**Who it is for**
- A drive brand sells 100 V class servo drives to builders of small machines. It needs an AC servo motor with a keyed shaft to sell beside them, made under contract.
- Volume: 50,000 a year. Factory cost: 45 euros at most, leads included.

**What it must do**
- 200 W: 0.64 N m at 3000 rpm, 1.78 N m peak, 5000 rpm at most.
- Carry 245 N across the shaft at mid-length, with 98 N along it. Bearing life at 3000 rpm under both: 15,000 h.
- Report 10,000 counts a turn, and the rotor position needed for starting. Error over a turn: within ±0.15 degrees.

**What it must fit**
- Machine: 60 mm square flange, pilot 50 h7 x 3, four M4 bolts on a 70 mm circle.
- Shaft: 11 h6, ending 30 mm before the mounting face, key 4 x 4 x 18, M4 end thread 8 deep.
- Some customers add a 14 x 28 x 4 oil seal themselves.
- Drive: up to 100 V and 2.5 A (7.5 A peak), 200 Hz at 3000 rpm. Feedback gets 5 V, 180 mA, and answers on one RS-485 pair.
- Our standard cables: power 7 mm, four cores of 0.5 mm²; signal 6.5 mm, four cores and a shield. They end in 4-way and 6-way latching plugs of 4.14 mm pitch.

**Limits**
- At most 90 mm behind the mounting face, and 48 mm above the shaft's axis, flexible leads excepted.
- Both leads leave towards the mounting face, since machines close in behind the motor. A pull on a lead must not reach its electrical joints.
- Mass: 0.9 kg at most.
- Air up to 40 °C. IP65, except at the shaft's passage and the plugs.

**Who makes it**
- A general motor manufacturer with machining, sheet metal, moulding, casting, winding and electronics assembly, and regional suppliers for forgings, extrusions, powder metal, rubber, magnets and standard parts.

The designer's answer:

## What the drive and the shaft load settle

The drive's 200 Hz at 3000 rpm means four pole pairs: 60 × 200 / 3000 = 4. So the rotor has eight poles.

The side load acts 15 mm in front of the mounting face. With bearing centres 8.3 and 50 mm behind that face, the front bearing carries 245 × 65 / 41.7 = 382 N and the rear one 137 N. The thrust also has to end in one bearing. These loads size the shaft and bearings; the 1.78 N m peak is mild beside them.

## Keeping the winding short

A distributed winding crosses its phases over the core's ends. I allow 12 mm a side for that, against 5.5 mm for coils wound on single teeth. The extra 13 mm would take this 79.5 mm motor to 92.5, over the limit. So there are twelve teeth with one coil each, four in series to a phase, in star.

A one-piece core is simpler, but the slots open only 1.7 mm at the bore, tight for a winding needle, which would also take room from the copper. I split the core into twelve T segments and wind each in the open. They are blanked from 0.5 mm M400-50A strip, 48 sheets to a 24 mm stack, and bonded by their varnish. The ring is closed round a mandrel and laser-tacked.

Each coil has 54 turns of 0.5 mm wire. I estimate 0.146 mWb a tooth with warm magnets, which puts 0.146 / (4.4 × 24) = 1.38 T in the tooth. Torque at 2.5 A is 1.5 × 4 × (216 × 0.146 mWb) × 3.54 A = 0.67 N m, less about 0.02 for losses. Back-EMF at 5000 rpm is about 81 V between phases; with the winding's drop, rated torque there takes an estimated 91 of the drive's 100 V.

Moulded PBT-GF30 end caps and folded PET liners insulate each tooth. The wire runs at 2.5 / 0.196 = 12.7 A/mm², so epoxy fills the slots and carries heat to the steel. It also buries the FR4 ring board that links the coils.

## A rotor without much cogging

Sixteen loaf-shaped neodymium magnets sit in two rows on sintered yokes, whose flat beds come straight from the press. Twelve slots and eight poles cog every 15 degrees, so the rows are offset by 7.5 degrees and their main ripples cancel. A 0.15 mm glass wrap holds the magnets and leaves 0.35 mm of running gap.

## The oil seal chooses the front bearing

The optional seal needs a 14 mm collar, and the front bearing is pressed on over it. A 12 mm bore can't pass, so I take a 6002, 15 x 32 x 9. At a catalogue rating near 5.6 kN it lasts (5600 / 382)³ million turns, about 17,500 h at 3000 rpm.

The rear 6000 takes the thrust. With 35 N of preload its equivalent load is 295 N, and (4550 / 295)³ million turns is 20,000 h. Its outer ring is held between a shoulder and a stamped retainer, and its inner ring between the shaft and the encoder hub. The front outer ring floats on a wave washer. Hot aluminium outgrows the shaft by about 0.04 mm between the bearings; the 35 N/mm washer loses little over 1 N, and the encoder's optical gap hardly moves.

The shaft is C45, turned and ground. At the step from 11 to 14 mm the side load bends it with 245 × 12.5 N mm, or 23 MPa; doubled for the notch of its 0.8 mm fillet, that is 47, against some 250 for C45 in reversed bending.

## A tube between two castings

A cast pot would save one joint. But one degree of draft over the frame's 45 mm is 0.8 mm a side, on a wall of only 2.5 mm at its flat sides, and the long bore would need that much more turning. An extrusion has no draft, and its die forms the eight screw ports. The frame is therefore extruded 6063, sawn, bored and milled. It weighs about 90 g; in steel it would be near 262 g and take the motor to 0.97 kg, over the limit.

Its cross-shaped section has four scoops that clear the heads of the M4 mounting bolts. Four M3 x 55 screws pull the brackets together. Both brackets are A380 die castings, because their ribs, pockets and hubs come from the die at this volume; the fits and end faces are then turned.

The core is 0.08 mm larger than the 55 mm bore. At 180 °C the frame grows by 0.2 mm and drops over it to a step. With the bore at its upper limit and the motor at 104 °C, 0.023 mm of grip remains: about 2.3 MPa on the 3100 mm² that touch between the segments' notches, which at a friction of 0.1 holds some 20 N m. The core's own tolerance comes off that grip and must still be set. A dowel in one segment's notch lines the phase pads up with the frame's window.

## Counting 10,000 steps in a hot place

A magnetic chip on the shaft's end is cheaper, but uncorrected ones commonly err by 0.3 degrees or more. I use a glass disc with 1250 lines, which the sensor doubles to 2500 pulses, or 10,000 counts. Its track, at 11 mm radius, is centred within 0.005 mm. Half the hub's greatest play adds 0.0105 mm, so centring costs 0.0155 / 11 rad, or 0.08 degrees either way.

The detector lies 0.5 mm under the disc and the lamp above it, in a moulded ring that keeps dust out. The lamp takes up to 50 mA, and the 3.3 V rail for processor and line driver 45 mA, which leaves 85 mA for the detector. The hub turns on its stub for phasing and is locked by one axial screw.

The cover is moulded PBT-GF30. A cast one would need machining and paint, yet the cover carries only the pull on its lead; the cost target settles it.

## Two leads that leave forwards

If the 7 mm lead rose from the frame, an elbow that turned it forwards at 21 mm radius would reach 54 mm above the axis, over the limit. Instead it lies along the motor under a moulded cap that tops out at 42.5 mm. The encoder lead leaves an outlet on the cover, whose top is 39.6 mm above the axis.

Each lead has a rubber bushing for sealing and a crimped ferrule that takes the pull. The phase cores pass a silicone grommet in the frame. The earth core has 30 mm to spare, so it goes taut last. Inside the cover the signal cores make a loop of at least 100 mm to a plug. Their way in from the gland is drilled 15 degrees off the radial direction, which spares the mould a slide.

Flat gaskets, 1.5 mm thick, are squeezed to 1.15 by stops on cover and cap. The frame's ends and the machine screws, except the earth screw, take liquid sealant.

## Building and opening it

1. Wind the segments, close and tack the ring, and shrink the frame on.
2. Solder the phase cores and link board, and pot the winding.
3. Fit the rear bracket with its clamped bearing, then the rotor from the front, then the front bracket.
4. Build up the encoder from the back. With the cover lying beside the motor on its loop, phase the hub through the main board's 11 mm hole and lock it.
5. Close the cover and the power cap, and stick the hot-surface label on the frame.

For service, four screws free the cover and the signal lead unplugs. The potted winding can't be repaired.

## Check against the brief

- **Machine, seal and shaft interfaces:** met: flange 60 mm, pilot 50 h7 x 3, bolts on 70, shaft 11 h6. The seal's 28 mm seat and 14 mm collar still need limits, H8 and h11.
- **Torque and speed:** 0.65 N m rated and about 1.87 peak after losses, both estimates. The margins are under 2% and about 5%, so both are to be tested, with speed.
- **Shaft loads and life:** the loads and the bearings' rating life are met by calculation; the front bearing governs at about 17,500 h against 15,000. The grease's life near 100 °C may be shorter, so a high-temperature grease must be chosen, its life worked out, and tested.
- **Size:** met, 79.5 mm of 90 behind the face and 42.5 of 48 above the axis.
- **Mass:** met, about 0.8 kg of 0.9.
- **Feedback:** 10,000 counts and starting tracks, met. Error to be tested: ±0.08 degrees from centring, with the run-out of bearings and stub to add. Supply current to be tested.
- **Drive and cables:** 58 V at the rated point, 200 Hz, and 4 and 6 ways at 4.14 mm pitch match.
- **Leads:** both leave forwards, met; pull to be tested.
- **IP65:** to be tested.
- **40 °C air:** to be tested. I estimate 104 °C on the frame at rated load. That is hot to touch and above the 100 °C that common NBR bears for long, so the cover gasket and both bushings must change to HNBR, and no temperature sensor is wired out. It burns skin at once, so the frame's side bears a hot-surface label, and a sheet packed with each motor, still to be written and agreed with the buyer, is to make a ventilated guard a condition of mounting wherever the motor can be touched. The guard is the machine builder's part, since its shape depends on the room and air round the motor, and the model leaves it out. Before release the heating test, run inside such a guard, must set the drive's overload trip, which protects the winding in a sensor's place.
- **Cost:** not costed, which must be done against the 45 euros before release. Single-tooth coils, pressed yokes, cast brackets and the moulded cover serve it.

One more point stays open: only 10 mm lies between the encoder outlet and the power cap, so that lead bends hard and passes above the cap. For a radius of three diameters, 19.5 mm, the outlet must be tilted up.

design.py (build123d, millimetres) builds the pieces and their assembly, and ends with product, the parts list, where each made piece names the folder of its shop programs. Its other words: bodies: what moves as one, the first standing still; joins: how the copies of a body hold; joints: a tree, each at 0 in the pose drawn; flexible: thin and springy; cables: drawn only; order: each copy with the way it comes from, and how far; show: about six seconds of the product at work; stands: false if it is held, hung or bolted down; mounted: what a wall, door or bench holds; part_of: the larger machine; in_place: wound, tied or threaded where it sits; carries: the load of its use; yearly: how many are made in a year; spec: the ratings, loads, sizes and flows of such a product; drives: what moves each axis; tools: tool points with their payload; tolerances: datums, sizes and fits that matter, by piece. Part 1 of 2:

FILE: design.py
"""AC servo motor, 200 W at 3000 rpm, 60 mm flange: 12 slots, 8 poles, optical encoder, two flying leads.

The motor's own frame is seen from the encoder end: Z runs back along the shaft from the mounting face, Y is up.
"""
import functools
import math

from build123d import *


# ---- Outside
FLANGE, FLANGE_T, FLANGE_R = 60, 6.5, 4.5
PILOT_D, PILOT_H = 50, 3  # IEC 60072-style servo flange: pilot 50 h7
MOUNT_PCD, MOUNT_D, MOUNT_CSK = 70, 4.5, 5.5  # four M4 bolts
SEAL_D, SEAL_Z, OPENING_D = 28, 1, 18  # seat of the optional oil seal 14 x 28 x 4
LOBE_A, LOBE_B, LOBE_R, SCOOP_R = 26.6, 16.4, 3.4, 4  # the body's section: eight lobes and four scoops
POCKET_W, POCKET_Z, POCKET_EDGE = 7, 3.3, 0.3
FRAME_END, BRACKET_END, LENGTH = 51.5, 56, 79.5
AXIS_HEIGHT = FLANGE / 2
TIE_SPOTS = [(LOBE_A, LOBE_B), (-LOBE_B, LOBE_A), (-LOBE_A, -LOBE_B), (LOBE_B, -LOBE_A)]
COVER_SPOTS = [(-x, y) for x, y in TIE_SPOTS]
STOCK, CAST_R = 0.5, 0.6  # of the die castings: on machined faces, and in inside corners
MOULD_R = 0.5  # in inside corners of the mouldings
M3_CLEAR, M25_CLEAR, TAPPING_CLEAR, TAPPING_PILOT = 3.4, 2.9, 2.5, 1.85
GASKET_T, GASKET_GAP = 1.5, 1.15  # free and squeezed: 23%, and still 12% on a sheet that is 0.2 thin
STOP_D, STOP_CLEAR = 4.6, 4.9  # collars round the screws of cover and cap land on metal and set the squeeze

# ---- Brackets and bearings
# 6002 and 6000. With the rated 245 N across and 98 N along, and the preload, the rear one bears 295 N of its 4550: 20,000 h at 3000 rpm
FRONT_BEARING, REAR_BEARING = (15, 32, 9), (10, 26, 8)
WASHER_OD, WASHER_ID, WASHER_T, WASHER_H, WASHER_Z, SHIM_T = 31.6, 26.4, 0.4, 1.6, 2.1, 0.1
FRONT_BEARING_Z, REAR_BEARING_Z = WASHER_Z + SHIM_T + WASHER_H, 46
FRONT_SEAT_D, REAR_SEAT_D = FRONT_BEARING[1] + 0.02, REAR_BEARING[1] + 0.01  # G6 so that it floats; H6
BORE, FRONT_BORE, RELIEF, RELIEF_L = 55, 53.5, 0.25, 1.5  # the step between the frame's two bores stops the core; its corner is relieved
SPIGOT_PLAY, SPIGOT_WALL, SPIGOT_EDGE = 0.02, 2.2, 0.3
BORE_LIMITS, SPIGOT_LIMITS = (-0.015, 0.004), (-0.014, 0.005)  # K6, so that the hot frame still grips the core; the largest spigot just enters the smallest bore
FRONT_SPIGOT_D, FRONT_SPIGOT_ID = FRONT_BORE - SPIGOT_PLAY, FRONT_BORE - 2 * SPIGOT_WALL
REAR_SPIGOT_D, REAR_SPIGOT_ID = BORE - SPIGOT_PLAY, BORE - 2 * SPIGOT_WALL
FRONT_SPIGOT_END, FRONT_HUB_END, FRONT_HUB_D, WEB_Z, RIBS, RIB_T = 11, 12, 37.2, 2, 8, 1.8
REAR_SPIGOT_Z, REAR_HUB_Z, REAR_HUB_D, SHOULDER_D = 49, 44.3, 30, 22.5
REAR_BEARING_END, BEARING_NIP = REAR_BEARING_Z + REAR_BEARING[2], 0.15  # the outer ring stands proud by more than its tolerance; the retainer's ears bed down over it
RECESS_D, RECESS_Z = 40, REAR_BEARING_END - BEARING_NIP
RETAINER_D, RETAINER_EAR_R, RETAINER_EAR_W, RETAINER_T, RETAINER_PCD, RETAINER_START = 29, 19.6, 9, 1.2, 33, 30

# ---- Stator
TEETH, SHEETS, SHEET_T, STACK_Z = 12, 48, 0.5, 17
STACK = SHEETS * SHEET_T
CORE_R, CORE_BORE_R = BORE / 2 + 0.04, 15.5  # the frame is shrunk on: 0.08 tight cold (100 MPa), 0.03 at 100 C, 0.12 free at 180 C
YOKE_V, TOOTH_W, NECK_V, SHOE_W, SHOE_V = 24, 4.4, 16.7, 6.4, 15.8
RIB_AT, RIB_R, GROOVE_R, PEG_V, PEG_HOLE = 26.2, 0.55, 0.58, 25, 1.2
STATOR_TURN = 6  # brings the phase pads under the frame's window
NOTCH_W, NOTCH_V, DOWEL_D, DOWEL_L, DOWEL_V, DOWEL_Z = 2.7, 26.7, 2.5, 4, 26.8, 36.5  # a dowel in the frame clocks the core by the notch in a segment's back
LINER_T, LINER_TO, LINER_PAST, LINER_LAP = 0.2, 6.3, 0.3, 1.5  # the film ends past the shoe's tip, and laps each insulator: 1.7 from wire to steel
SADDLE_R, PAD_H, INNER_FLANGE_H, INSULATOR_H = 0.5, 1.2, 3.6, 5.5
SADDLE_H, WING_H, COIL_BORE_W = LINER_LAP + SADDLE_R, LINER_LAP + 0.2, TOOTH_W + 2 * LINER_T
INNER_FLANGE_V, COIL_FROM, COIL_TO, FLANGE_WALL = 16.2, 17.1, 23.7, 0.8
WIRE, WIRE_PITCH, COIL_ROWS = 0.5, 0.55, (12, 11, 4)  # bare, enamelled, and three double layers: 54 turns
START_LEAD, END_LEAD, LEAD_H = (-2.1, 25.3), (-5.05, 23.4), 6.8
LINK_BOARD_Z, LINK_BOARD_T, LINK_BOARD_R, LINK_BOARD_BORE_R = STACK_Z + STACK + INSULATOR_H, 1, 27, 16.9
RESIN_OVER, RESIN_SCOOP, RESIN_SCOOP_R = 1, 1.8, 20.5  # over the connection board, so that no live metal is bare; hollowed in front for the bearing's hub
PHASE_PAD_R, PHASE_PITCH, LEAD_HOLE, PHASE_HOLE = 25.6, 3, 0.8, 1
PHASE_SLANT = 60  # the phase cores come through the frame at this angle to the axis

# ---- Rotor
SHAFT_D, SHAFT_TIP, COLLAR_D, COLLAR_Z, JOURNAL_Z = 11, -30, 14, -2.5, 1  # shaft 11 h6
KEY_W, KEY_L, KEYWAY_DEPTH, KEYWAY_L, KEY_SET_BACK = 4, 18, 2.5, 20.6, 0.6  # DIN 6885
KEYWAY_W = KEY_W - 0.02  # P9: the key sits tight
END_THREAD, END_THREAD_L, END_DRILL_L = 4, 8, 11
SHOULDER_Z, SHAFT_SHOULDER_D, YOKE_BORE, NECK_D = FRONT_BEARING_Z + FRONT_BEARING[2], 18, 14, 12.5
STUB_D, STUB_Z, SHAFT_END, HUB_THREAD_L, HUB_DRILL_L = 6, REAR_BEARING_END - 0.3, 62, 6.5, 9
BEARING_FIT, YOKE_FIT, SLIP = 0.005, 0.025, 0.01  # k5 journals; yokes pressed on, ground on ground; the hub turns on its stub, H6 on g6
POLES, ROW_L, SKEW = 8, STACK / 2, 7.5
ROTOR_R, MAGNET_V, MAGNET_W, MAGNET_EDGE, YOKE_R, WRAP_T = 15, 12, 8.6, 1.1, 13.4, 0.15

# ---- Encoder
BASE_R, BASE_BORE_R, DECK_Z, DECK_TOP, DECK_BORE = RECESS_D / 2 - 0.15, 18.4, 57.8, 59.4, 13.5
CRUSH_RIBS, CRUSH_R, CRUSH = 6, 0.5, 0.04  # they centre the base in the bracket's recess, however the moulding shrinks
BASE_SCREW_R, EAR_T, EAR_L, EAR_W = 23, 2, 7.8, 10
LIMITER_D, LIMITER_BORE, LIMITER_FIT = 4.5, 3.2, 0.08  # brass sleeves take the screws' force; their play trims the base by 0.9 degrees either way
POST_R, POST_START, POST_D, POST_TOP = 22.6, 30, 5, 64
DETECTOR_Z, DETECTOR_T, DETECTOR_R, DETECTOR_EDGE = 61, 1, 18.1, 7.3
DETECTOR_SPOTS, DETECTOR_PEGS, DETECTOR_PEG_D, DETECTOR_PEG_HOLE = [(-11.6, -10.3), (11.6, -10.3)], [(-8, -14), (8, -14)], 1.46, 1.5
# 1250 lines, which the sensor doubles: their pitch of 0.055 is four times the blur that the collimated lamp gives across the gap
TRACK_R, DISC_D, DISC_BORE, DISC_Z, DISC_T = 11, 26, 9, 63.4, 1
HUB_D, HUB_SEAT_D, HUB_END, HUB_FLATS, HUB_FLATS_L = NECK_D, DISC_BORE - 0.1, 67, 7, 2  # the seat leaves the disc room to be centred by its track
RING_R, RING_BORE_R, SHELF_T, SHELF_W = 19.95, 18.6, 1.5, 15.4
MAIN_Z, MAIN_T, MAIN_R, MAIN_FLAT, MAIN_NOTCH_R = 70.2, 1.2, 25.4, 20.1, 3.3
KEY_HOLE, DUST_SEAL_D, DUST_SEAL_T = 11, 14, 0.2  # through the main board a tubular key turns the hub, and a hex key inside it locks the screw
HEADER_V, HEADER_PINS, HEADER_PITCH, HEADER_W, HEADER_HOLE, SOCKET_H = 16, 9, 1.27, 2.1, 0.65, 4.3
LED_PITCH, LED_HOLE, LED_CAN_D, LED_CAN_L, LED_L, LED_FLANGE_D, LED_FLANGE_T = 2.54, 0.7, 4.7, 3.4, 4.2, 5.4, 0.3  # TO-46
SHELF_Z = MAIN_Z - 1
GH_V, GH_PITCH, GH_WAYS, GH_WIRE_H = 13.5, 1.25, 5, 1.8  # JST GH socket: its mouth, and the wires above the board

# ---- Cover and cap
COVER_Z, COVER_SEAT, COVER_WALL, COVER_INSET, COVER_TAPER, DOME_R = BRACKET_END + GASKET_GAP, 71.5, 1.5, 0.25, 0.7, 28.2
OUTLET_W, OUTLET_TOP, OUTLET_END, OUTLET_V = 20.4, 39.6, 70, 34
OUTLET_SCREW_X, OUTLET_SCREW_V, PLATE_T = 7.5, 34, 1
GLAND_D, GLAND_L, GLAND_FLOOR, THROAT_D = 9, 5.8, 27.7, 7
CHANNEL_D, CHANNEL_L, CHANNEL_V, CHANNEL_Z, CHANNEL_TILT = 4, 6, 31.6, 66.6, 15  # drilled through the cover's mouth into the gland's throat
PAD_DEPTH, PAD_L = 0.5, 25.4  # the cap's gasket lies in a milled seat, which is flat under the whole of its rim
CAP_Y, CAP_W, CAP_L, CAP_H, CAP_TOP_W, CAP_KNEE, CAP_WALL = 34, 35.2, 24, 13, 29.2, 7, 1.6  # heights are from that seat
CAP_SCREW_X, CAP_RECESS_W, CAP_BOSS_W, CAP_SEAT, CAP_CABLE_H = 12.5, 5.6, 8.2, 4, 5
SADDLE_GAP, SADDLE_L, SADDLE_WALL = 9.8, 5, 1.2
# A bushing's oversize and its bore's undersize, a side: its wall between lead and housing is squeezed by 19 to 24%
SQUEEZE, TOP_SQUEEZE, LEAD_GRIP, POWER_BUSHING_L, SIGNAL_BUSHING_L = 0.2, 0.5, 0.2, 3.5, 2.2
FERRULE_BITE, FERRULE_WALL, FERRULE_PLAY, POWER_FERRULE_L, SIGNAL_FERRULE_L = 0.35, 0.7, 0.15, 3, 2.5  # sunk in the jacket, and proud of it, a side
WINDOW_W, WINDOW_FROM, WINDOW_TO, WINDOW_R = 10.6, 39.4, 44.6, 1.8
EARTH_X, EARTH_Y, LUG_T, LUG_BEND, LUG_RISE, LUG_L, LOCK_T = 12.5, 41.25, 0.8, 4.1, 45, 5.5, 1

# ---- Leads and plugs (Mini-Universal MATE-N-LOK pattern)
POWER_D, SIGNAL_D, POWER_CORE, SIGNAL_CORE = 7, 6.5, 1.4, 0.9
PLUG_PITCH, PLUG_RIM, PLUG_BODY_L, PLUG_L, CONTACT_Y = 4.14, 1.5, 14, 23.7, 6
SLEEVE_WALL, SLEEVE_L, SLEEVE_NECK_L = 0.45, 12, 7
POWER_BEND, SIGNAL_BEND = 3 * POWER_CORE, 3 * SIGNAL_CORE  # of the cores

UP = (Align.CENTER, Align.CENTER, Align.MIN)


def polar(r, angle):
    return r * math.cos(math.radians(angle)), r * math.sin(math.radians(angle))


def turned(spot, angle):
    (c, s), (x, y) = polar(1, angle), spot
    return x * c - y * s, x * s + y * c


def level(z):
    return Plane.XY.offset(z)


def slope(height, angle=1):
    return height * math.tan(math.radians(angle))


MOUNT_SPOTS = [polar(MOUNT_PCD / 2, 45 + 90 * k) for k in range(4)]
RETAINER_SPOTS = [polar(RETAINER_PCD / 2, RETAINER_START + 120 * k) for k in range(3)]
BASE_SPOTS = [(BASE_SCREW_R, 0), (-BASE_SCREW_R, 0)]
POST_ANGLES = [POST_START + 120 * k for k in range(3)]
POST_SPOTS = [polar(POST_R, a) for a in POST_ANGLES]
TOOTH_ANGLES = [STATOR_TURN + 360 / TEETH * k for k in range(TEETH)]
PHASE_SPOTS = [(x, math.sqrt(PHASE_PAD_R**2 - x**2)) for x in (-PHASE_PITCH, 0, PHASE_PITCH)]
HEADER_XS = [(k - (HEADER_PINS - 1) / 2) * HEADER_PITCH for k in range(HEADER_PINS)]
PAD_V, DOWEL_X = FLANGE / 2 - PAD_DEPTH, turned((0, (NOTCH_V + CORE_R) / 2), STATOR_TURN)[0]
GH_XS = [(k - (GH_WAYS - 1) / 2) * GH_PITCH for k in range(GH_WAYS)]


def half_section(points):
    """An outline of (radius, z) points, to be revolved about Z; a third number rounds that corner."""
    with BuildSketch(Plane.XZ) as outline:
        Polygon(*[p[:2] for p in points], align=None)
        for r, z, radius in (p for p in points if len(p) == 3):
            fillet(outline.vertices().sort_by_distance((r, z))[0], radius)
    return outline.sketch


def rims(part, z, *radii):
    """The round edges about the axis at level z that are near those radii."""
    return [e for e in part.edges().filter_by(GeomType.CIRCLE) if (e.arc_center - Vector(0, 0, z)).length < 0.01 and any(abs(e.radius - r) < 0.4 for r in radii)]


def body_section(z, inset=0.0):
    """The motor's section: a cross with eight round lobes and four scoops that clear the mounting bolts."""
    long, short = 2 * (LOBE_A + LOBE_R - inset), 2 * (LOBE_B + LOBE_R - inset)
    with BuildSketch(level(z)) as outline:
        RectangleRounded(long, short, LOBE_R - inset)
        RectangleRounded(short, long, LOBE_R - inset)
        fillet([v for v in outline.vertices() if abs(abs(v.X) - abs(v.Y)) < 0.01], SCOOP_R + inset)
    return outline.sketch


def slot_sketch(plane, centre, width, length, angle):
    """A U-shaped pocket whose round end lies about centre and which runs out along angle."""
    with BuildSketch(plane) as outline:
        with Locations(Location((*centre, 0), angle)):
            with Locations((length / 2, 0)):
                SlotCenterToCenter(length, width)
    return outline.sketch


# ================================================================ Housing
def front_bracket_casting():
    """As it leaves the die, which parts at the back of the flange."""
    back = FLANGE_T + STOCK
    with BuildPart() as casting:
        with BuildSketch(level(back)):
            RectangleRounded(FLANGE, FLANGE, FLANGE_R)
        extrude(amount=-(back + STOCK), taper=1.2)
        chamfer(casting.faces().sort_by(Axis.Z)[0].edges(), STOCK + 0.3)
        # pilot, spigot and bearing hub
        pilot, spigot = PILOT_D / 2 + STOCK, FRONT_BORE / 2 + STOCK
        revolve(half_section([(0, -PILOT_H), (pilot - 0.1, -PILOT_H), (pilot + 0.05, 0), (0, 0)]), Axis.Z)
        revolve(half_section([(0, back), (spigot + 0.1, back), (spigot - 0.1, FRONT_SPIGOT_END + STOCK), (0, FRONT_SPIGOT_END + STOCK)]), Axis.Z)
        hub = FRONT_HUB_D / 2
        revolve(half_section([(0, back), (hub + slope(FRONT_HUB_END - back, 2), back), (hub, FRONT_HUB_END), (0, FRONT_HUB_END)]), Axis.Z)
        fillet(rims(casting, -STOCK, pilot) + rims(casting, back, spigot), CAST_R)
        # ribbed pocket round the hub
        with BuildPart(mode=Mode.PRIVATE) as pocket:
            rise, rim = slope(FRONT_HUB_END - WEB_Z, 3), FRONT_SPIGOT_ID / 2
            revolve(half_section([(hub + rise, WEB_Z), (rim - rise, WEB_Z), (rim, FRONT_HUB_END), (hub, FRONT_HUB_END)]), Axis.Z)
            with BuildSketch(level(WEB_Z - 1)):
                with PolarLocations((hub + rim) / 2, RIBS):
                    Rectangle(rim - hub + 3, RIB_T + 0.6)
            extrude(amount=FLANGE_T - WEB_Z + 1, taper=3, mode=Mode.SUBTRACT)
            fillet([e for e in pocket.edges() if e.center().Z < FLANGE_T - 0.1], 0.8)
        add(pocket.part, mode=Mode.SUBTRACT)
        # cored seal seat, opening and bearing seat
        seal, opening, seat = SEAL_D / 2 - STOCK, OPENING_D / 2 - STOCK, FRONT_SEAT_D / 2 - 0.3
        floor = WASHER_Z + STOCK
        revolve(half_section([(0, -PILOT_H), (seal + 0.15, -PILOT_H), (seal - 0.15, SEAL_Z - STOCK, CAST_R), (opening - 0.1, SEAL_Z - STOCK), (opening + 0.1, floor),
                              (seat - slope(FRONT_HUB_END - floor, 3), floor, CAST_R), (seat, FRONT_HUB_END), (0, FRONT_HUB_END)]), Axis.Z, mode=Mode.SUBTRACT)
        # pockets for the tie screws' heads, open to the edges
        for k, spot in enumerate(TIE_SPOTS):
            extrude(slot_sketch(level(POCKET_Z), spot, POCKET_W - 0.3, 6, 90 * k), amount=-(POCKET_Z + 1), taper=-3, mode=Mode.SUBTRACT)
            extrude(slot_sketch(level(POCKET_EDGE + 0.15), spot, POCKET_W - 0.3, 6, 90 * k), amount=-(POCKET_EDGE + STOCK + 0.3), taper=-45, mode=Mode.SUBTRACT)
    return casting.part


def make_front_bracket():
    pilot, seal, opening, seat, spigot, past = PILOT_D / 2, SEAL_D / 2, OPENING_D / 2, FRONT_SEAT_D / 2, FRONT_SPIGOT_D / 2, FLANGE
    with BuildPart() as bracket:
        add(front_bracket_casting())
        # turned: mounting face and pilot; back face and spigot; seal seat, opening and bearing seat
        revolve(half_section([(past, 0), (pilot, 0), (pilot, 0.4 - PILOT_H), (pilot - 0.4, -PILOT_H), (past, -PILOT_H)]), Axis.Z, mode=Mode.SUBTRACT)
        revolve(half_section([(past, FLANGE_T), (spigot, FLANGE_T), (spigot, FRONT_SPIGOT_END - 0.5), (spigot - 0.5, FRONT_SPIGOT_END),
                              (FRONT_SPIGOT_ID / 2 - 1, FRONT_SPIGOT_END), (FRONT_SPIGOT_ID / 2 - 1, FRONT_HUB_END), (past, FRONT_HUB_END)]), Axis.Z, mode=Mode.SUBTRACT)
        revolve(half_section([(0, -PILOT_H), (seal + 0.7, -PILOT_H), (seal, 0.7 - PILOT_H), (seal, SEAL_Z), (opening + 0.3, SEAL_Z), (opening, SEAL_Z + 0.3),
                              (opening, WASHER_Z), (seat, WASHER_Z), (seat, FRONT_HUB_END - 0.5), (seat + 0.5, FRONT_HUB_END), (0, FRONT_HUB_END)]), Axis.Z, mode=Mode.SUBTRACT)
        with Locations(*[Location((x, y, 0), (180, 0, 0)) for x, y in MOUNT_SPOTS]):
            CounterSinkHole(MOUNT_D / 2, MOUNT_CSK / 2, counter_sink_angle=90)
        with Locations(*TIE_SPOTS):
            Hole(M3_CLEAR / 2)
    return bracket.part


FRAME_TAPS = [(CAP_SCREW_X, CAP_Y, 2.5), (-CAP_SCREW_X, CAP_Y, 2.5), (-EARTH_X, EARTH_Y, 3)]  # x, z, thread
DOWEL_HOLE = DOWEL_D - 0.02


def frame_bore():
    """From the back: lead-in, the seat of rear spigot and core, relief, stop, and the front spigot's seat."""
    r, front = BORE / 2, FRONT_BORE / 2
    return [(r + SPIGOT_EDGE, FRAME_END), (r, FRAME_END - SPIGOT_EDGE), (r, STACK_Z + RELIEF_L), (r + RELIEF, STACK_Z + RELIEF_L / 3), (r + RELIEF, STACK_Z),
            (front, STACK_Z), (front, FLANGE_T + SPIGOT_EDGE), (front + SPIGOT_EDGE, FLANGE_T)]


def window_sketch(v, grow=0.0):
    with BuildSketch(Plane.XZ.offset(-v)) as outline:
        with Locations((0, (WINDOW_FROM + WINDOW_TO) / 2)):
            RectangleRounded(WINDOW_W + 2 * grow, WINDOW_TO - WINDOW_FROM + 2 * grow, WINDOW_R + grow)
    return outline.sketch


def make_frame():
    with BuildPart() as frame:
        extrude(body_section(FLANGE_T), amount=FRAME_END - FLANGE_T)
        revolve(half_section([(0, FRAME_END), *frame_bore(), (0, FLANGE_T)]), Axis.Z, mode=Mode.SUBTRACT)
        with Locations(*TIE_SPOTS, *COVER_SPOTS):  # extruded screw ports
            Hole(M3_CLEAR / 2)
        # under the cap: its seat, the window for the phase wires, tapped holes and the dowel's hole
        with Locations((0, FLANGE / 2, CAP_Y)):
            Box(FLANGE, 2 * PAD_DEPTH, PAD_L, mode=Mode.SUBTRACT)
        extrude(window_sketch(FLANGE / 2), amount=FLANGE / 4, mode=Mode.SUBTRACT)
        with BuildSketch(Plane.XZ.offset(-FLANGE / 2)):
            for x, z, d in [*FRAME_TAPS, (DOWEL_X, DOWEL_Z, DOWEL_HOLE)]:
                with Locations((x, z)):
                    Circle(d / 2)
        extrude(amount=FLANGE / 4, mode=Mode.SUBTRACT)
    return frame.part


def make_core_dowel():
    with BuildPart() as dowel:
        Cylinder(DOWEL_D / 2, DOWEL_L, align=UP)
        chamfer(dowel.edges().filter_by(GeomType.CIRCLE), 0.1 * DOWEL_D)
    return dowel.part


def rear_bracket_casting():
    """As it leaves the die, which parts at the front of the rim."""
    front, back = FRAME_END - STOCK, BRACKET_END + STOCK
    with BuildPart() as casting:
        loft([body_section(front), body_section(back, slope(back - front, 2.2))], ruled=True)
        # spigot, bearing hub and bosses for the retainer's screws
        spigot, rim, tip, hub = BORE / 2 + STOCK, REAR_SPIGOT_ID / 2, REAR_SPIGOT_Z - STOCK, REAR_HUB_D / 2 + 0.3
        revolve(half_section([(rim - 0.3, front), (rim, tip), (spigot - 0.1, tip), (spigot + 0.05, front)]), Axis.Z)
        revolve(half_section([(0, REAR_HUB_Z), (hub, REAR_HUB_Z), (hub + slope(front - REAR_HUB_Z, 2), front), (0, front)]), Axis.Z)
        with Locations(*[(x, y, tip) for x, y in RETAINER_SPOTS]):
            Cone(2.6, 2.8, front - tip, align=UP)
        fillet([e for e in casting.edges() if abs(e.center().Z - front) < 0.01 and math.hypot(*list(e @ 0.5)[:2]) < rim], CAST_R)
        # cored recess, bearing seat and shoulder
        recess, seat, shoulder = RECESS_D / 2 - STOCK, REAR_SEAT_D / 2 - 0.3, SHOULDER_D / 2 - STOCK
        floor, step = REAR_BEARING_Z + STOCK, RECESS_Z + STOCK
        revolve(half_section([(0, REAR_HUB_Z), (shoulder - 0.1, REAR_HUB_Z), (shoulder + 0.15, floor), (seat - slope(step - floor, 3.4), floor, CAST_R), (seat, step),
                              (recess - 0.1, step, CAST_R), (recess + 0.15, back), (0, back)]), Axis.Z, mode=Mode.SUBTRACT)
    return casting.part


def rear_bracket_front():
    """The turned front: the hub, by which it is held for boring, then spigot and face."""
    hub, spigot = REAR_HUB_D / 2, REAR_SPIGOT_D / 2
    return [(hub - 0.3, REAR_HUB_Z), (hub, REAR_HUB_Z + 0.3), (hub, REAR_SPIGOT_Z), (spigot - SPIGOT_EDGE, REAR_SPIGOT_Z), (spigot, REAR_SPIGOT_Z + SPIGOT_EDGE), (spigot, FRAME_END)]


def make_rear_bracket():
    recess, seat, shoulder, past = RECESS_D / 2, REAR_SEAT_D / 2, SHOULDER_D / 2, FLANGE
    with BuildPart() as bracket:
        add(rear_bracket_casting())
        # turned: the front; back face, recess and bearing seat
        revolve(half_section([*rear_bracket_front(), (past, FRAME_END), (past, REAR_HUB_Z)]), Axis.Z, mode=Mode.SUBTRACT)
        revolve(half_section([(0, REAR_HUB_Z), (shoulder, REAR_HUB_Z), (shoulder, REAR_BEARING_Z), (seat, REAR_BEARING_Z), (seat, RECESS_Z - 0.4), (seat + 0.4, RECESS_Z),
                              (recess, RECESS_Z), (recess, BRACKET_END - 0.3), (recess + 0.3, BRACKET_END), (past, BRACKET_END), (past, LENGTH), (0, LENGTH)]), Axis.Z, mode=Mode.SUBTRACT)
        with Locations(*TIE_SPOTS):  # M3
            Hole(3 / 2)
        with Locations(*COVER_SPOTS, *RETAINER_SPOTS, *BASE_SPOTS):  # M2.5
            Hole(2.5 / 2)
    return bracket.part


def make_bearing_retainer():  # three ears, between which the detector's screws end
    with BuildPart() as plate:
        with BuildSketch() as outline:
            Circle(RETAINER_D / 2)
            with PolarLocations(RETAINER_PCD / 2, 3, RETAINER_START):
                Rectangle(RETAINER_PCD / 2, RETAINER_EAR_W)
            Circle(RETAINER_EAR_R, mode=Mode.INTERSECT)
            fillet([v for v in outline.vertices() if abs(v.Y) > 0.01], 1.5)
            Circle(SHOULDER_D / 2, mode=Mode.SUBTRACT)
            with Locations(*RETAINER_SPOTS):
                Circle(M25_CLEAR / 2, mode=Mode.SUBTRACT)
        extrude(amount=RETAINER_T)
    return plate.part


# ================================================================ Stator
def segment_outline():
    """One T of the core, with its tooth along Y: a rib in one edge of the yoke, a groove in the other."""
    half = 180 / TEETH
    with BuildSketch() as segment:
        edge = 2 * CORE_R
        side = [(SHOE_W / 2, CORE_BORE_R - 1), (SHOE_W / 2, SHOE_V), (TOOTH_W / 2, NECK_V), (TOOTH_W / 2, YOKE_V), (slope(YOKE_V, half), YOKE_V), (slope(edge, half), edge)]
        Polygon(*side, *[(-x, y) for x, y in reversed(side)], align=None)
        fillet([v for v in segment.vertices() if abs(v.Y - YOKE_V) < 0.01 and abs(v.X) < TOOTH_W], 2 * LINER_T)
        Circle(CORE_R, mode=Mode.INTERSECT)
        Circle(CORE_BORE_R, mode=Mode.SUBTRACT)
        with Locations(polar(RIB_AT, 90 + half)):
            Circle(RIB_R)
        with Locations(polar(RIB_AT, 90 - half)):
            Circle(GROOVE_R, mode=Mode.SUBTRACT)
    return segment.sketch


def make_lamination():
    with BuildPart() as lamination:
        with BuildSketch() as outline:
            add(segment_outline())
            with Locations((0, NOTCH_V)):
                RectangleRounded(NOTCH_W, NOTCH_W, 0.25, align=(Align.CENTER, Align.MIN), mode=Mode.SUBTRACT)
        extrude(amount=SHEET_T, dir=(0, 0, 1))
        with Locations((0, PEG_V)):  # for the stacking pin, and then for the insulators' pegs
            Hole(PEG_HOLE / 2)
    return lamination.part


WING_W = 8.2


@functools.cache
def make_tooth_insulator():
    """End cap of a tooth: it stands on z = 0 and carries the steel's outline on between the liners' ends; the coil runs over its saddle between the two flanges."""
    wide, gap, pad_back = 11.2, 5.6, 26.2
    with BuildPart() as insulator:
        with Locations((0, INNER_FLANGE_V)):
            Box(TOOTH_W, YOKE_V + FLANGE_WALL / 2 - INNER_FLANGE_V, SADDLE_H, align=(Align.CENTER, Align.MIN, Align.MIN))
        fillet(insulator.edges().filter_by(Axis.Y).group_by(Axis.Z)[-1], SADDLE_R)
        with BuildSketch():  # pad on the yoke
            side = [(wide / 2, YOKE_V), (wide / 2, YOKE_V + FLANGE_WALL), (1.5, pad_back)]
            Polygon(*side, *[(-x, y) for x, y in reversed(side)], align=None)
        extrude(amount=PAD_H, taper=0.5)
        with BuildSketch(level(WING_H)):  # inner flange, whose wings pass over the liners
            with Locations((0, (INNER_FLANGE_V + COIL_FROM) / 2)):
                Rectangle(WING_W, COIL_FROM - INNER_FLANGE_V)
        extrude(amount=INNER_FLANGE_H - WING_H)
        with BuildSketch():  # outer flange, with a gap for the start lead
            with GridLocations((wide + gap) / 2, 0, 2, 1):
                with Locations((0, YOKE_V + FLANGE_WALL / 2)):
                    Rectangle((wide - gap) / 2, FLANGE_WALL)
        extrude(amount=INSULATOR_H, taper=0.5)
        with BuildSketch(Plane.XZ) as shoulders:  # its corners follow the coil, and let the phase cores by
            for side in (1, -1):
                Polygon(*[(side * x, z) for x, z in ((wide / 2 + 0.2, PAD_H + 0.3), (wide / 2 + 0.2, INSULATOR_H), (gap / 2 + 0.9, INSULATOR_H))][::side], align=None)
        extrude(amount=-pad_back, mode=Mode.SUBTRACT)
        with BuildSketch(level(SADDLE_H)):  # the saddle is cored out
            with Locations((0, (COIL_FROM + COIL_TO) / 2)):
                RectangleRounded(2.2, 4.8, 0.5)
        extrude(amount=-SADDLE_H, taper=1, mode=Mode.SUBTRACT)
        with Locations(Location((0, PEG_V, 0), (180, 0, 0))):
            Cone(PEG_HOLE / 2 - 0.02, PEG_HOLE / 2 - 0.06, 1.4, align=UP)
    return insulator.part


SHOE_ANGLE = math.degrees(math.atan2(SHOE_W - TOOTH_W, 2 * (NECK_V - SHOE_V)))  # between the tooth's flank and the shoe's back
SHOE_LEG, LINER_L = math.hypot((SHOE_W - TOOTH_W) / 2, NECK_V - SHOE_V) + LINER_PAST, STACK + 2 * LINER_LAP


def on_shoe(along, off=0.0):
    """A point so far down the shoe's back from the tooth's neck, and so far off it into the slot."""
    x, y = turned((off, -along), SHOE_ANGLE)
    return TOOTH_W / 2 + x, NECK_V + y


def make_slot_liner():
    """Polyester film, folded twice: on the shoe's back, along the tooth's flank and under the yoke. It has the tooth's coordinates."""
    flank, face = TOOTH_W / 2, COIL_BORE_W / 2
    with BuildPart() as liner:
        with BuildSketch() as section:
            outside, inside = [(flank, NECK_V), (flank, YOKE_V)], [(face, YOKE_V - LINER_T), (face, NECK_V + slope(LINER_T, SHOE_ANGLE / 2))]
            Polygon(*[on_shoe(SHOE_LEG), *outside, (LINER_TO, YOKE_V), (LINER_TO, YOKE_V - LINER_T), *inside, on_shoe(SHOE_LEG, LINER_T)][::-1], align=None)
            for corners, radius in ((inside, LINER_T), (outside, 2 * LINER_T)):
                fillet([section.vertices().sort_by_distance(corner)[0] for corner in corners], radius)
        extrude(amount=LINER_L / 2, both=True)
    return liner.part


def winding_pack(top):
    """The room that the turns take, in three steps from the yoke inward; z = 0 is the middle of the stack."""
    with BuildPart() as pack:
        for k, rows in enumerate(COIL_ROWS):
            build = WIRE_PITCH * (1 + (2 * k + 1) * math.sin(math.radians(60)))  # each layer nests in the last
            with BuildSketch(Plane.XZ.offset(-top)):
                RectangleRounded(COIL_BORE_W + 2 * build, STACK + 2 * (SADDLE_H + build), SADDLE_R + build)
            extrude(amount=top - COIL_TO + rows * WIRE_PITCH)
    return pack.part


def make_coil():  # the turns are drawn as one pack
    """Both leads stand up for the connection board."""
    tip, first = STACK / 2 + LEAD_H, STACK / 2 + SADDLE_H + WIRE_PITCH / 2 + 0.05
    with BuildPart() as coil:
        add(winding_pack(COIL_TO))
        with BuildSketch(Plane.XZ.offset(-COIL_TO)):
            RectangleRounded(COIL_BORE_W, STACK + 2 * SADDLE_H, SADDLE_R)
        extrude(amount=COIL_TO, mode=Mode.SUBTRACT)
        with BuildLine() as lead:
            FilletPolyline((*START_LEAD, tip), (*START_LEAD, first), (START_LEAD[0], COIL_TO - WIRE, first), radius=0.9)
        with BuildSketch(Plane(origin=(*START_LEAD, tip))):
            Circle(WIRE / 2)
        sweep(path=lead.line)
        with Locations((*END_LEAD, STACK / 2 - 1)):
            Cylinder(WIRE / 2, LEAD_H + 1, align=UP)
    return coil.part


def phase_way(x, y, back):
    """Where the core to the pad at (x, y) runs straight, so far back from its last bend; and the way that it runs."""
    along, down = polar(1, PHASE_SLANT)
    return (x, y + POWER_BEND * (1 - along) + back * down, LINK_BOARD_Z - POWER_BEND * down - back * along), (0, -down, along)


def make_potting():
    """The resin that fills the slots and covers both end windings, the connection board and the ends of the phase cores."""
    with BuildPart() as tooth:
        extrude(segment_outline(), amount=STACK / 2, both=True)
        with BuildSketch():  # liners
            face, under = COIL_BORE_W / 2 + 0.03, YOKE_V - LINER_T - 0.3
            side = [on_shoe(0, -0.3), on_shoe(SHOE_LEG, -0.03), on_shoe(SHOE_LEG, LINER_T + 0.03), (face, NECK_V + 0.2), (face, under), (LINER_TO, under), (LINER_TO, YOKE_V + 0.1)]
            Polygon(*side, *[(-x, y) for x, y in reversed(side)], align=None)
        extrude(amount=LINER_L / 2, both=True)
        add(winding_pack(YOKE_V + 0.1))
        with Locations(Pos(0, 0, STACK / 2), Pos(0, 0, -STACK / 2) * Rot(0, 180, 0)):
            add(make_tooth_insulator())
        with Locations((*END_LEAD, STACK / 2 - 1)):
            Cylinder(WIRE / 2 + 0.1, LEAD_H + 1, align=UP)
        with Locations((START_LEAD[0], (COIL_TO + START_LEAD[1]) / 2, STACK / 2 + 1)):
            Box(WIRE + 0.1, START_LEAD[1] - COIL_TO + WIRE + 0.1, LEAD_H - 1, align=UP)
    with BuildPart() as resin:
        half, inner, front, outer = STACK / 2 + INSULATOR_H, CORE_BORE_R + 0.1, FRONT_BORE / 2, BORE / 2
        back = half + LINK_BOARD_T + RESIN_OVER
        revolve(half_section([(RESIN_SCOOP_R, -half), (front, -half), (front, -STACK / 2), (outer, -STACK / 2), (outer, back), (inner, back), (inner, RESIN_SCOOP - half)]), Axis.Z)
        with BuildSketch(level(half)):  # the board's room
            Circle(LINK_BOARD_R)
            Circle(LINK_BOARD_BORE_R, mode=Mode.SUBTRACT)
        extrude(amount=LINK_BOARD_T, mode=Mode.SUBTRACT)
        with Locations(*[Rot(0, 0, a) for a in TOOTH_ANGLES]):
            add(tooth.part, mode=Mode.SUBTRACT)
        for x, y in PHASE_SPOTS:  # it closes round each phase core, from the grommet to the pad
            with BuildSketch(level(half)):
                with Locations((x, y)):
                    Circle(POWER_CORE / 2)
            revolve(axis=Axis((x, y + POWER_BEND, half), (1, 0, 0)), revolution_arc=90, mode=Mode.SUBTRACT)
    return resin.solids().sort_by(SortBy.VOLUME)[-1]


def make_phase_grommet():
    """Lines the frame's window, lies on the core's edge, and keeps the resin in."""
    with BuildPart() as plug:
        extrude(window_sketch(PAD_V, SQUEEZE / 2), amount=PAD_V - YOKE_V)
        Cylinder(CORE_R, 2 * FRAME_END, mode=Mode.SUBTRACT)
        for spot in PHASE_SPOTS:
            with Locations(Plane(origin=phase_way(*spot, 0)[0], z_dir=phase_way(*spot, 0)[1])):
                Cylinder(POWER_CORE / 2, 4 * POWER_BEND, mode=Mode.SUBTRACT)
    return plug.part


def make_connection_board():
    with BuildPart() as board:
        with BuildSketch():
            Circle(LINK_BOARD_R)
            Circle(LINK_BOARD_BORE_R, mode=Mode.SUBTRACT)
            with Locations(*[turned(lead, a) for a in TOOTH_ANGLES for lead in (START_LEAD, END_LEAD)]):
                Circle(LEAD_HOLE / 2, mode=Mode.SUBTRACT)
            with Locations(*PHASE_SPOTS):
                Circle(PHASE_HOLE / 2, mode=Mode.SUBTRACT)
        extrude(amount=LINK_BOARD_T)
    return board.part


# ================================================================ Rotor
SHAFT_STEPS = [  # diameter, from, to, chamfer at its outer end
    (SHAFT_D, SHAFT_TIP, COLLAR_Z, 0.4),
    (COLLAR_D, COLLAR_Z, JOURNAL_Z, 0.4),
    (FRONT_BEARING[0] + BEARING_FIT, JOURNAL_Z, SHOULDER_Z, 0.3),
    (SHAFT_SHOULDER_D, SHOULDER_Z, STACK_Z, 0.2),
    (YOKE_BORE + YOKE_FIT, STACK_Z, STACK_Z + STACK + 0.6, 0.5),
    (NECK_D, STACK_Z + STACK + 0.6, REAR_BEARING_Z, 0.2),
    (REAR_BEARING[0] + BEARING_FIT, REAR_BEARING_Z, STUB_Z, 0.4),
    (STUB_D - SLIP, STUB_Z, SHAFT_END, 0.4),
]
SHAFT_FILLET, END_CSK, HUB_CSK = 0.8, 5, 3.6


def shaft_outline():
    points = []
    for d, start, end, edge in SHAFT_STEPS:
        r = d / 2
        points += [(r - edge, start), (r, start + edge)] if start <= SHOULDER_Z else [(r, start)]
        points += [(r, end - edge), (r - edge, end)] if end >= STACK_Z else [(r, end)]
    return points


def make_shaft():
    with BuildPart() as shaft:
        with BuildSketch(Plane.XZ) as outline:
            Polygon((0, SHAFT_TIP), *shaft_outline(), (0, SHAFT_END), align=None)
            fillet(outline.vertices().sort_by_distance((SHAFT_D / 2, COLLAR_Z))[0], SHAFT_FILLET)
        revolve(axis=Axis.Z)
        # keyway, open to the tip
        floor = Plane.XZ.offset(KEYWAY_DEPTH - SHAFT_D / 2)
        extrude(slot_sketch(floor, (0, SHAFT_TIP + KEYWAY_L - KEY_W / 2), KEYWAY_W, KEYWAY_L, -90), amount=-SHAFT_D, mode=Mode.SUBTRACT)
        # tapped ends, whose chamfers are the centres for grinding
        for end, way, d, pitch, tapped, drilled, mouth in ((SHAFT_TIP, 1, END_THREAD, 0.7, END_THREAD_L, END_DRILL_L, END_CSK), (SHAFT_END, -1, 3, 0.5, HUB_THREAD_L, HUB_DRILL_L, HUB_CSK)):
            core = (d - pitch) / 2
            hole = [(0, 0), (mouth / 2, 0), (d / 2, (mouth - d) / 2), (d / 2, tapped), (core, tapped), (core, drilled), (0, drilled + slope(core, 31))]
            revolve(half_section([(r, end + way * z) for r, z in hole]), Axis.Z, mode=Mode.SUBTRACT)
    return shaft.part


def make_key():
    with BuildPart() as key:
        Box(KEY_W, KEY_W, KEY_L, align=(Align.CENTER, Align.MIN, Align.MIN))
        chamfer(key.edges().filter_by(Axis.Y), 0.5)
        chamfer(key.faces().sort_by(Axis.Y)[-1].edges() + key.faces().sort_by(Axis.Y)[0].edges(), 0.2)
    return key.part


def yoke_outline():
    """Eight flat beds for the magnets, with ribs between them."""
    with BuildSketch() as outline:
        Circle(YOKE_R)
        with PolarLocations(MAGNET_V, POLES):
            Rectangle(ROTOR_R - MAGNET_V, MAGNET_W + 0.1, align=(Align.MIN, Align.CENTER), mode=Mode.SUBTRACT)
        fillet([v for v in outline.vertices() if math.hypot(v.X, v.Y) > YOKE_R - 0.01], 0.25)
    return outline.sketch


YOKE_LEAD_IN = 0.4


def make_rotor_yoke():
    with BuildPart() as yoke:
        extrude(yoke_outline(), amount=ROW_L)
        Hole(YOKE_BORE / 2)
        chamfer(yoke.edges().filter_by(GeomType.CIRCLE).filter_by(lambda e: abs(e.radius - YOKE_BORE / 2) < 0.1), YOKE_LEAD_IN)
    return yoke.part


def make_magnet():  # loaf-shaped, for a sinusoidal field
    with BuildPart() as magnet:
        with BuildSketch():
            with BuildLine():
                half, edge = MAGNET_W / 2, MAGNET_V + MAGNET_EDGE
                Polyline((edge, half), (MAGNET_V, half), (MAGNET_V, -half), (edge, -half))
                ThreePointArc((edge, -half), (ROTOR_R, 0), (edge, half))
            make_face()
        extrude(amount=ROW_L)
    return magnet.part


def make_magnet_wrap():
    with BuildPart() as wrap:
        Cylinder(ROTOR_R + WRAP_T, STACK, align=UP)
        Hole(ROTOR_R)
    return wrap.part


def make_bearing_ring(size, outer):  # balls, cage and rubber seals are drawn as part of two plain rings
    bore, outside, width = size
    small, large = (bore + 0.35 * (outside - bore), outside) if outer else (bore, bore + 0.32 * (outside - bore))
    with BuildPart() as ring:
        Cylinder(large / 2, width, align=UP)
        Hole(small / 2)
        chamfer(ring.edges().filter_by(GeomType.CIRCLE).group_by(SortBy.RADIUS)[-1 if outer else 0], 0.3)
    return ring.part


def make_shim():  # DIN 988: keeps the wave washer's crests off the aluminium
    with BuildPart() as shim:
        Cylinder(31.8 / 2, SHIM_T, align=UP)
        Hole(22 / 2)
    return shim.part


def make_wave_washer():  # 2.6 high when free, 35 N/mm: 35 N at this working height
    rise = (WASHER_H - WASHER_T) / 2
    edges = [Edge.make_spline([(*polar(d / 2, a), rise + polar(rise, 3 * a)[0]) for a in range(0, 360, 10)], periodic=True) for d in (WASHER_ID, WASHER_OD)]
    with BuildPart() as washer:
        extrude(Face.make_surface_from_curves(*edges), amount=WASHER_T, dir=(0, 0, 1))
    return washer.part


# ================================================================ Encoder
def hub_outline():
    body, seat = HUB_D / 2, HUB_SEAT_D / 2
    return [(body - 0.3, REAR_BEARING_END), (body, REAR_BEARING_END + 0.3), (body, DISC_Z), (seat, DISC_Z), (seat, HUB_END - 0.3), (seat - 0.3, HUB_END)]


HUB_BORE_END = SHAFT_END + 0.8


def make_encoder_hub():
    """It may stand at any angle on the shaft: two flats turn it to the magnets, and hold it while its screw is tightened."""
    bore = STUB_D / 2
    with BuildPart() as hub:
        revolve(half_section([*hub_outline(), (M3_CLEAR / 2, HUB_END), (M3_CLEAR / 2, HUB_BORE_END), (bore, HUB_BORE_END), (bore, REAR_BEARING_END + 0.4), (bore + 0.4, REAR_BEARING_END)]), Axis.Z)
        with Locations((0, 0, HUB_END - HUB_FLATS_L)):
            with GridLocations(HUB_FLATS + HUB_D, 0, 2, 1):
                Box(HUB_D, HUB_D, HUB_FLATS_L, align=UP, mode=Mode.SUBTRACT)
    return hub.part


def make_code_disc():
    with BuildPart() as disc:
        Cylinder(DISC_D / 2, DISC_T, align=UP)
        Hole(DISC_BORE / 2)
    return disc.part

def make_encoder_base():
    """A deck on a skirt that pilots in the rear bracket, with two ears for sleeved screws. The mould parts at the bracket's face."""
    foot = RECESS_Z + 0.25
    with BuildPart() as base:
        revolve(half_section([(BASE_BORE_R + 0.05, foot), (BASE_R - 0.3, foot), (BASE_R, foot + 0.3), (BASE_R, BRACKET_END), (BASE_R - 0.06, DECK_TOP),
                              (DECK_BORE / 2, DECK_TOP), (DECK_BORE / 2 + 0.03, DECK_Z), (BASE_BORE_R - 0.03, DECK_Z, MOULD_R)]), Axis.Z)
        for angle in (0, 180):
            with BuildSketch(level(BRACKET_END)):
                with Locations(polar(BASE_BORE_R + EAR_L / 2 + 0.3, angle)):
                    Rectangle(EAR_L, EAR_W)
            extrude(amount=EAR_T, taper=1)
        fillet([e for e in base.edges() if abs(e.center().X) > BASE_SCREW_R + 2 and abs(e.center().Z - BRACKET_END - EAR_T / 2) < 0.1], 2)
        with Locations(*BASE_SPOTS):
            Hole((LIMITER_D - LIMITER_FIT) / 2)
        # posts for the dust ring, tied to the skirt
        for angle in POST_ANGLES:
            extrude(slot_sketch(level(BRACKET_END), polar(POST_R - 0.9, angle), 2, 2, angle + 180), amount=DECK_TOP - BRACKET_END, taper=1)
        with Locations(*[(x, y, BRACKET_END) for x, y in POST_SPOTS]):
            Cone(POST_D / 2, POST_D / 2 - 0.14, POST_TOP - BRACKET_END, align=UP)
            Cone(TAPPING_PILOT / 2 - 0.05, TAPPING_PILOT / 2 + 0.03, POST_TOP - BRACKET_END, align=UP, mode=Mode.SUBTRACT)
        # crush ribs, each with a lead-in
        with Locations((0, 0, foot + 0.3)):
            with PolarLocations(RECESS_D / 2 + CRUSH - CRUSH_R, CRUSH_RIBS):
                Cone(CRUSH_R - 0.25, CRUSH_R, 0.4, align=UP)
                with Locations((0, 0, 0.4)):
                    Cylinder(CRUSH_R, BRACKET_END - foot - 0.7, align=UP)
        # the skirt clears the retainer's ears and screws
        with BuildSketch(level(BRACKET_END)):
            with PolarLocations(BASE_R, 3, RETAINER_START):
                Rectangle(RETAINER_EAR_W, RETAINER_EAR_W + 1)
        extrude(amount=foot - BRACKET_END, mode=Mode.SUBTRACT)
        with Locations(*[(x, y, BRACKET_END) for x, y in RETAINER_SPOTS]):
            Cone(2.75, 2.7, DECK_Z - BRACKET_END, align=UP, mode=Mode.SUBTRACT)
        # two pegs locate the detector board
        with Locations(*[(x, y, DECK_TOP) for x, y in DETECTOR_PEGS]):
            Cone(1.3, 1.25, DETECTOR_Z - DECK_TOP, align=UP)
            Cylinder(DETECTOR_PEG_D / 2, DETECTOR_Z + DETECTOR_T + 0.4 - DECK_TOP, align=UP)
        chamfer([e for e in base.edges().filter_by(GeomType.CIRCLE) if abs(e.radius - DETECTOR_PEG_D / 2) < 0.01 and e.center().Z > DETECTOR_Z + DETECTOR_T], 0.3)
        # bosses for its screws
        with Locations(*[(x, y, DECK_TOP) for x, y in DETECTOR_SPOTS]):
            Cone(2.3, 2.25, DETECTOR_Z - DECK_TOP, align=UP)
        fillet([e for e in base.edges().filter_by(GeomType.CIRCLE) if abs(e.radius - 2.3) < 0.01 and abs(e.center().Z - DECK_TOP) < 0.01], MOULD_R)
        with Locations(*[(x, y, BRACKET_END) for x, y in DETECTOR_SPOTS]):
            Cone(2.1, 2.15, DECK_Z - BRACKET_END, align=UP)
            Cone(TAPPING_PILOT / 2 - 0.03, TAPPING_PILOT / 2 + 0.03, DETECTOR_Z - BRACKET_END, align=UP, mode=Mode.SUBTRACT)
    return base.part


def make_limiter():
    with BuildPart() as sleeve:
        Cylinder(LIMITER_D / 2, EAR_T, align=UP)
        chamfer(sleeve.edges().sort_by(Axis.Z)[0], 0.2)
        Hole(LIMITER_BORE / 2)
    return sleeve.part


def make_dust_ring():
    """Encloses the disc, holds the lamp over the track and carries the main board. The mould parts at the shelf's top."""
    with BuildPart() as ring:
        revolve(half_section([(RING_BORE_R + 0.1, DECK_TOP), (RING_R - 0.12, DECK_TOP), (RING_R, MAIN_Z), (RING_BORE_R - 0.02, MAIN_Z)]), Axis.Z)
        # lugs that stand on the base's posts
        for angle in POST_ANGLES:
            extrude(slot_sketch(level(MAIN_Z), polar(POST_R - 1.6, angle), 1.4, 1.4, angle + 180), amount=POST_TOP - MAIN_Z, taper=0.6)
        with Locations(*[(x, y, POST_TOP) for x, y in POST_SPOTS]):
            Cone(POST_D / 2 + 0.3, POST_D / 2 + 0.4, MAIN_Z - POST_TOP, align=UP)
            Cone(TAPPING_CLEAR / 2 + 0.06, TAPPING_CLEAR / 2, MAIN_Z - POST_TOP, align=UP, mode=Mode.SUBTRACT)
        # shelf with the lamp's tube, and a window for the board connector
        with BuildSketch(level(SHELF_Z)):
            with Locations((0, -RING_R)):
                RectangleRounded(SHELF_W, 2 * (RING_R - TRACK_R + 3.8), 2)
            Circle(RING_R - 0.5, mode=Mode.INTERSECT)
            with Locations((0, -HEADER_V)):
                RectangleRounded(HEADER_PINS * HEADER_PITCH + 0.8, HEADER_W + 0.6, 0.4, mode=Mode.SUBTRACT)
        extrude(amount=-SHELF_T)
        with Locations((0, -TRACK_R, SHELF_Z - LED_CAN_L)):
            Cone(LED_CAN_D / 2 + 0.95, LED_CAN_D / 2 + 1, LED_CAN_L, align=UP)
            Cone(LED_CAN_D / 2 + 0.05, LED_CAN_D / 2 + 0.01, LED_CAN_L, align=UP, mode=Mode.SUBTRACT)
    return ring.part


def detector_outline():
    with BuildSketch() as outline:
        Circle(DETECTOR_R)
        with Locations((0, -DETECTOR_EDGE)):
            Rectangle(2 * DETECTOR_R, 2 * DETECTOR_R, align=(Align.CENTER, Align.MAX), mode=Mode.INTERSECT)
        fillet(outline.vertices().group_by(Axis.Y)[-1], 1.5)
    return outline.sketch


def make_detector_board():
    with BuildPart() as board:
        extrude(detector_outline(), amount=DETECTOR_T)
        with Locations(*DETECTOR_SPOTS):
            Hole(TAPPING_CLEAR / 2)
        with Locations(*DETECTOR_PEGS):
            Hole(DETECTOR_PEG_HOLE / 2)
        with Locations(*[(x, -HEADER_V) for x in HEADER_XS]):
            Hole(HEADER_HOLE / 2)
    return board.part


def main_outline():
    """Round, with a flat that the lead's wires pass and two notches over the base's screws."""
    with BuildSketch() as outline:
        Circle(MAIN_R)
        with Locations((0, MAIN_FLAT)):
            Rectangle(2 * MAIN_R, 2 * MAIN_R, align=(Align.CENTER, Align.MIN), mode=Mode.SUBTRACT)
        with Locations(*[(x * (BASE_SCREW_R + 0.5) / BASE_SCREW_R, 0) for x, _ in BASE_SPOTS]):
            Circle(MAIN_NOTCH_R, mode=Mode.SUBTRACT)
    return outline.sketch


def make_main_board():
    with BuildPart() as board:
        extrude(main_outline(), amount=MAIN_T)
        Hole(KEY_HOLE / 2)
        with Locations(*POST_SPOTS):
            Hole(TAPPING_CLEAR / 2)
        with Locations(*[(x, -HEADER_V) for x in HEADER_XS]):
            Hole(HEADER_HOLE / 2)
        with Locations((-LED_PITCH / 2, -TRACK_R), (LED_PITCH / 2, -TRACK_R)):
            Hole(LED_HOLE / 2)
    return board.part


def make_dust_seal():
    with BuildPart() as dot:
        Cylinder(DUST_SEAL_D / 2, DUST_SEAL_T, align=UP)
    return dot.part


def make_detector_chip():
    with BuildPart() as chip:
        Box(5, 5, 0.9, align=UP)
    return chip.part


def make_lamp():
    """A metal can with a collimating lens; it stands on z = 0 with its flange and leads below."""
    down = (Align.CENTER, Align.CENTER, Align.MAX)
    with BuildPart() as lamp:
        with BuildSketch(Plane.XZ):
            with BuildLine():
                can, lens = LED_CAN_D / 2, LED_CAN_D / 2 - 0.35
                Polyline((0, LED_L), (0, 0), (can, 0), (can, LED_CAN_L - 0.2), (lens, LED_CAN_L))
                TangentArc((0, LED_L), (lens, LED_CAN_L), tangent=(1, 0))
            make_face()
        revolve(axis=Axis.Z)
        Cylinder(LED_FLANGE_D / 2, LED_FLANGE_T, align=down)
        with GridLocations(LED_PITCH, 0, 2, 1):
            Cylinder(0.45 / 2, MAIN_Z + MAIN_T + 1 - SHELF_Z, align=down)
    return lamp.part


HEADER_BAR = MAIN_Z - SOCKET_H - DETECTOR_Z - DETECTOR_T


def make_board_header():
    with BuildPart() as header:
        Box(HEADER_PINS * HEADER_PITCH, HEADER_W, HEADER_BAR, align=UP)
        with Locations(*[(x, 0, -DETECTOR_T - 0.9) for x in HEADER_XS]):
            Box(0.4, 0.4, DETECTOR_T + 0.9 + HEADER_BAR + 3, align=UP)
    return header.part


def make_board_socket():
    """Hangs under z = 0, with its openings downward."""
    with BuildPart() as socket:
        Box(HEADER_PINS * HEADER_PITCH, HEADER_W, SOCKET_H, align=(Align.CENTER, Align.CENTER, Align.MAX))
        with Locations(*[(x, 0) for x in HEADER_XS]):
            Box(0.4, 0.4, MAIN_T + 1, align=UP)
            with Locations((0, 0, -SOCKET_H)):
                Box(0.4, 0.4, SOCKET_H - 0.5, align=UP, mode=Mode.SUBTRACT)
    return socket.part


def make_lead_socket():
    """JST GH, side entry: it stands on z = 0 with its mouth at y = 0, facing +y."""
    back = (Align.CENTER, Align.MAX, Align.MIN)
    with BuildPart() as socket:
        Box(9.5, 4.1, 4.25, align=back)
        with Locations((0, 0, 0.6)):
            Box(7.5, 3.2, 2.4, align=back, mode=Mode.SUBTRACT)
            Box(3, 3.2, 3.1, align=back, mode=Mode.SUBTRACT)  # keyway
    return socket.part


GH_PLUG_OUT = 2.5


def make_lead_plug():
    front = (Align.CENTER, Align.MIN, Align.MIN)
    with BuildPart() as plug:
        with Locations((0, -3.2, 0.6)):
            Box(7.5, 3.2 + GH_PLUG_OUT, 2.4, align=front)
            Box(3, 3.2 + GH_PLUG_OUT, 3.1, align=front)  # key and latch
        with Locations(*[Location((x, GH_PLUG_OUT, GH_WIRE_H), (-90, 0, 0)) for x in GH_XS]):
            Hole(SIGNAL_CORE / 2 + 0.02, 2)
    return plug.part


# ================================================================ Cover, cap and their seals
CHANNEL_WAY = Vector(0, *polar(1, CHANNEL_TILT))


def on_channel(back):
    """A point on the axis of the cores' channel, so far back from its end in the gland's throat."""
    return Vector(0, CHANNEL_V, CHANNEL_Z) - CHANNEL_WAY * back


def cover_room():
    """What the mould's core forms inside the cover."""
    ceiling, dome = COVER_SEAT - COVER_WALL - 0.2, DOME_R - COVER_WALL - 0.2
    with BuildPart() as room:
        loft([body_section(COVER_Z, COVER_INSET + COVER_WALL), body_section(ceiling, COVER_INSET + COVER_WALL + COVER_TAPER - 0.08)], ruled=True)
        with Locations(*[(x, y, COVER_Z) for x, y in COVER_SPOTS]):  # screw bosses, wide enough to seal round their stops
            Cone(3.5, 3.75, ceiling - COVER_Z, align=UP, mode=Mode.SUBTRACT)
        with Locations(*[(x, y, COVER_Z) for x, y in TIE_SPOTS]):  # blind bosses shut in the tie screws' tips
            Cone(2.9, 3.15, ceiling - COVER_Z, align=UP, mode=Mode.SUBTRACT)
        with Locations((0, 0, ceiling)):
            Cone(dome, dome - 0.15, LENGTH - COVER_WALL - ceiling, align=UP)
        fillet(room.faces().sort_by(Axis.Z)[-1].edges(), 0.8)
        with BuildSketch(level(COVER_Z)):  # the wall thickens under the gland, and gives the gasket its land there
            with Locations((0, GLAND_FLOOR)):
                RectangleRounded(GLAND_D, GLAND_D, 1.2, align=(Align.CENTER, Align.MIN))
        extrude(amount=ceiling - COVER_Z, taper=-1, mode=Mode.SUBTRACT)
        # the gland: a round seat for ferrule and bushing, and the throat behind it
        gland, throat, end = GLAND_D / 2, THROAT_D / 2, OUTLET_END - COVER_WALL
        with BuildPart(mode=Mode.PRIVATE) as pin:
            revolve(half_section([(0, COVER_Z), (gland + 0.3, COVER_Z), (gland + 0.06, COVER_Z + 0.4), (gland - 0.02, COVER_Z + GLAND_L), (throat, COVER_Z + GLAND_L),
                                  (throat - 0.08, end + 0.1), (0, end + 0.1)]), Axis.Z)
        with Locations((0, OUTLET_V)):
            add(pin.part)
        with Locations((-OUTLET_SCREW_X, OUTLET_SCREW_V, COVER_Z), (OUTLET_SCREW_X, OUTLET_SCREW_V, COVER_Z)):
            Cone(TAPPING_PILOT / 2 + 0.04, TAPPING_PILOT / 2 - 0.03, 6.2, align=UP)
        with BuildSketch(level(COVER_Z)):  # two grooves in the outlet's top, and the cheeks' coring behind the plate
            with Locations((-OUTLET_SCREW_X, OUTLET_TOP - 0.3), (OUTLET_SCREW_X, OUTLET_TOP - 0.3)):
                Rectangle(1.1, 1.4)
            with Locations((-OUTLET_SCREW_X, FLANGE / 2 + 0.9), (OUTLET_SCREW_X, FLANGE / 2 + 0.9)):
                RectangleRounded(2.8, 1.6, MOULD_R)
        extrude(amount=4.6, taper=1)
    return room.part
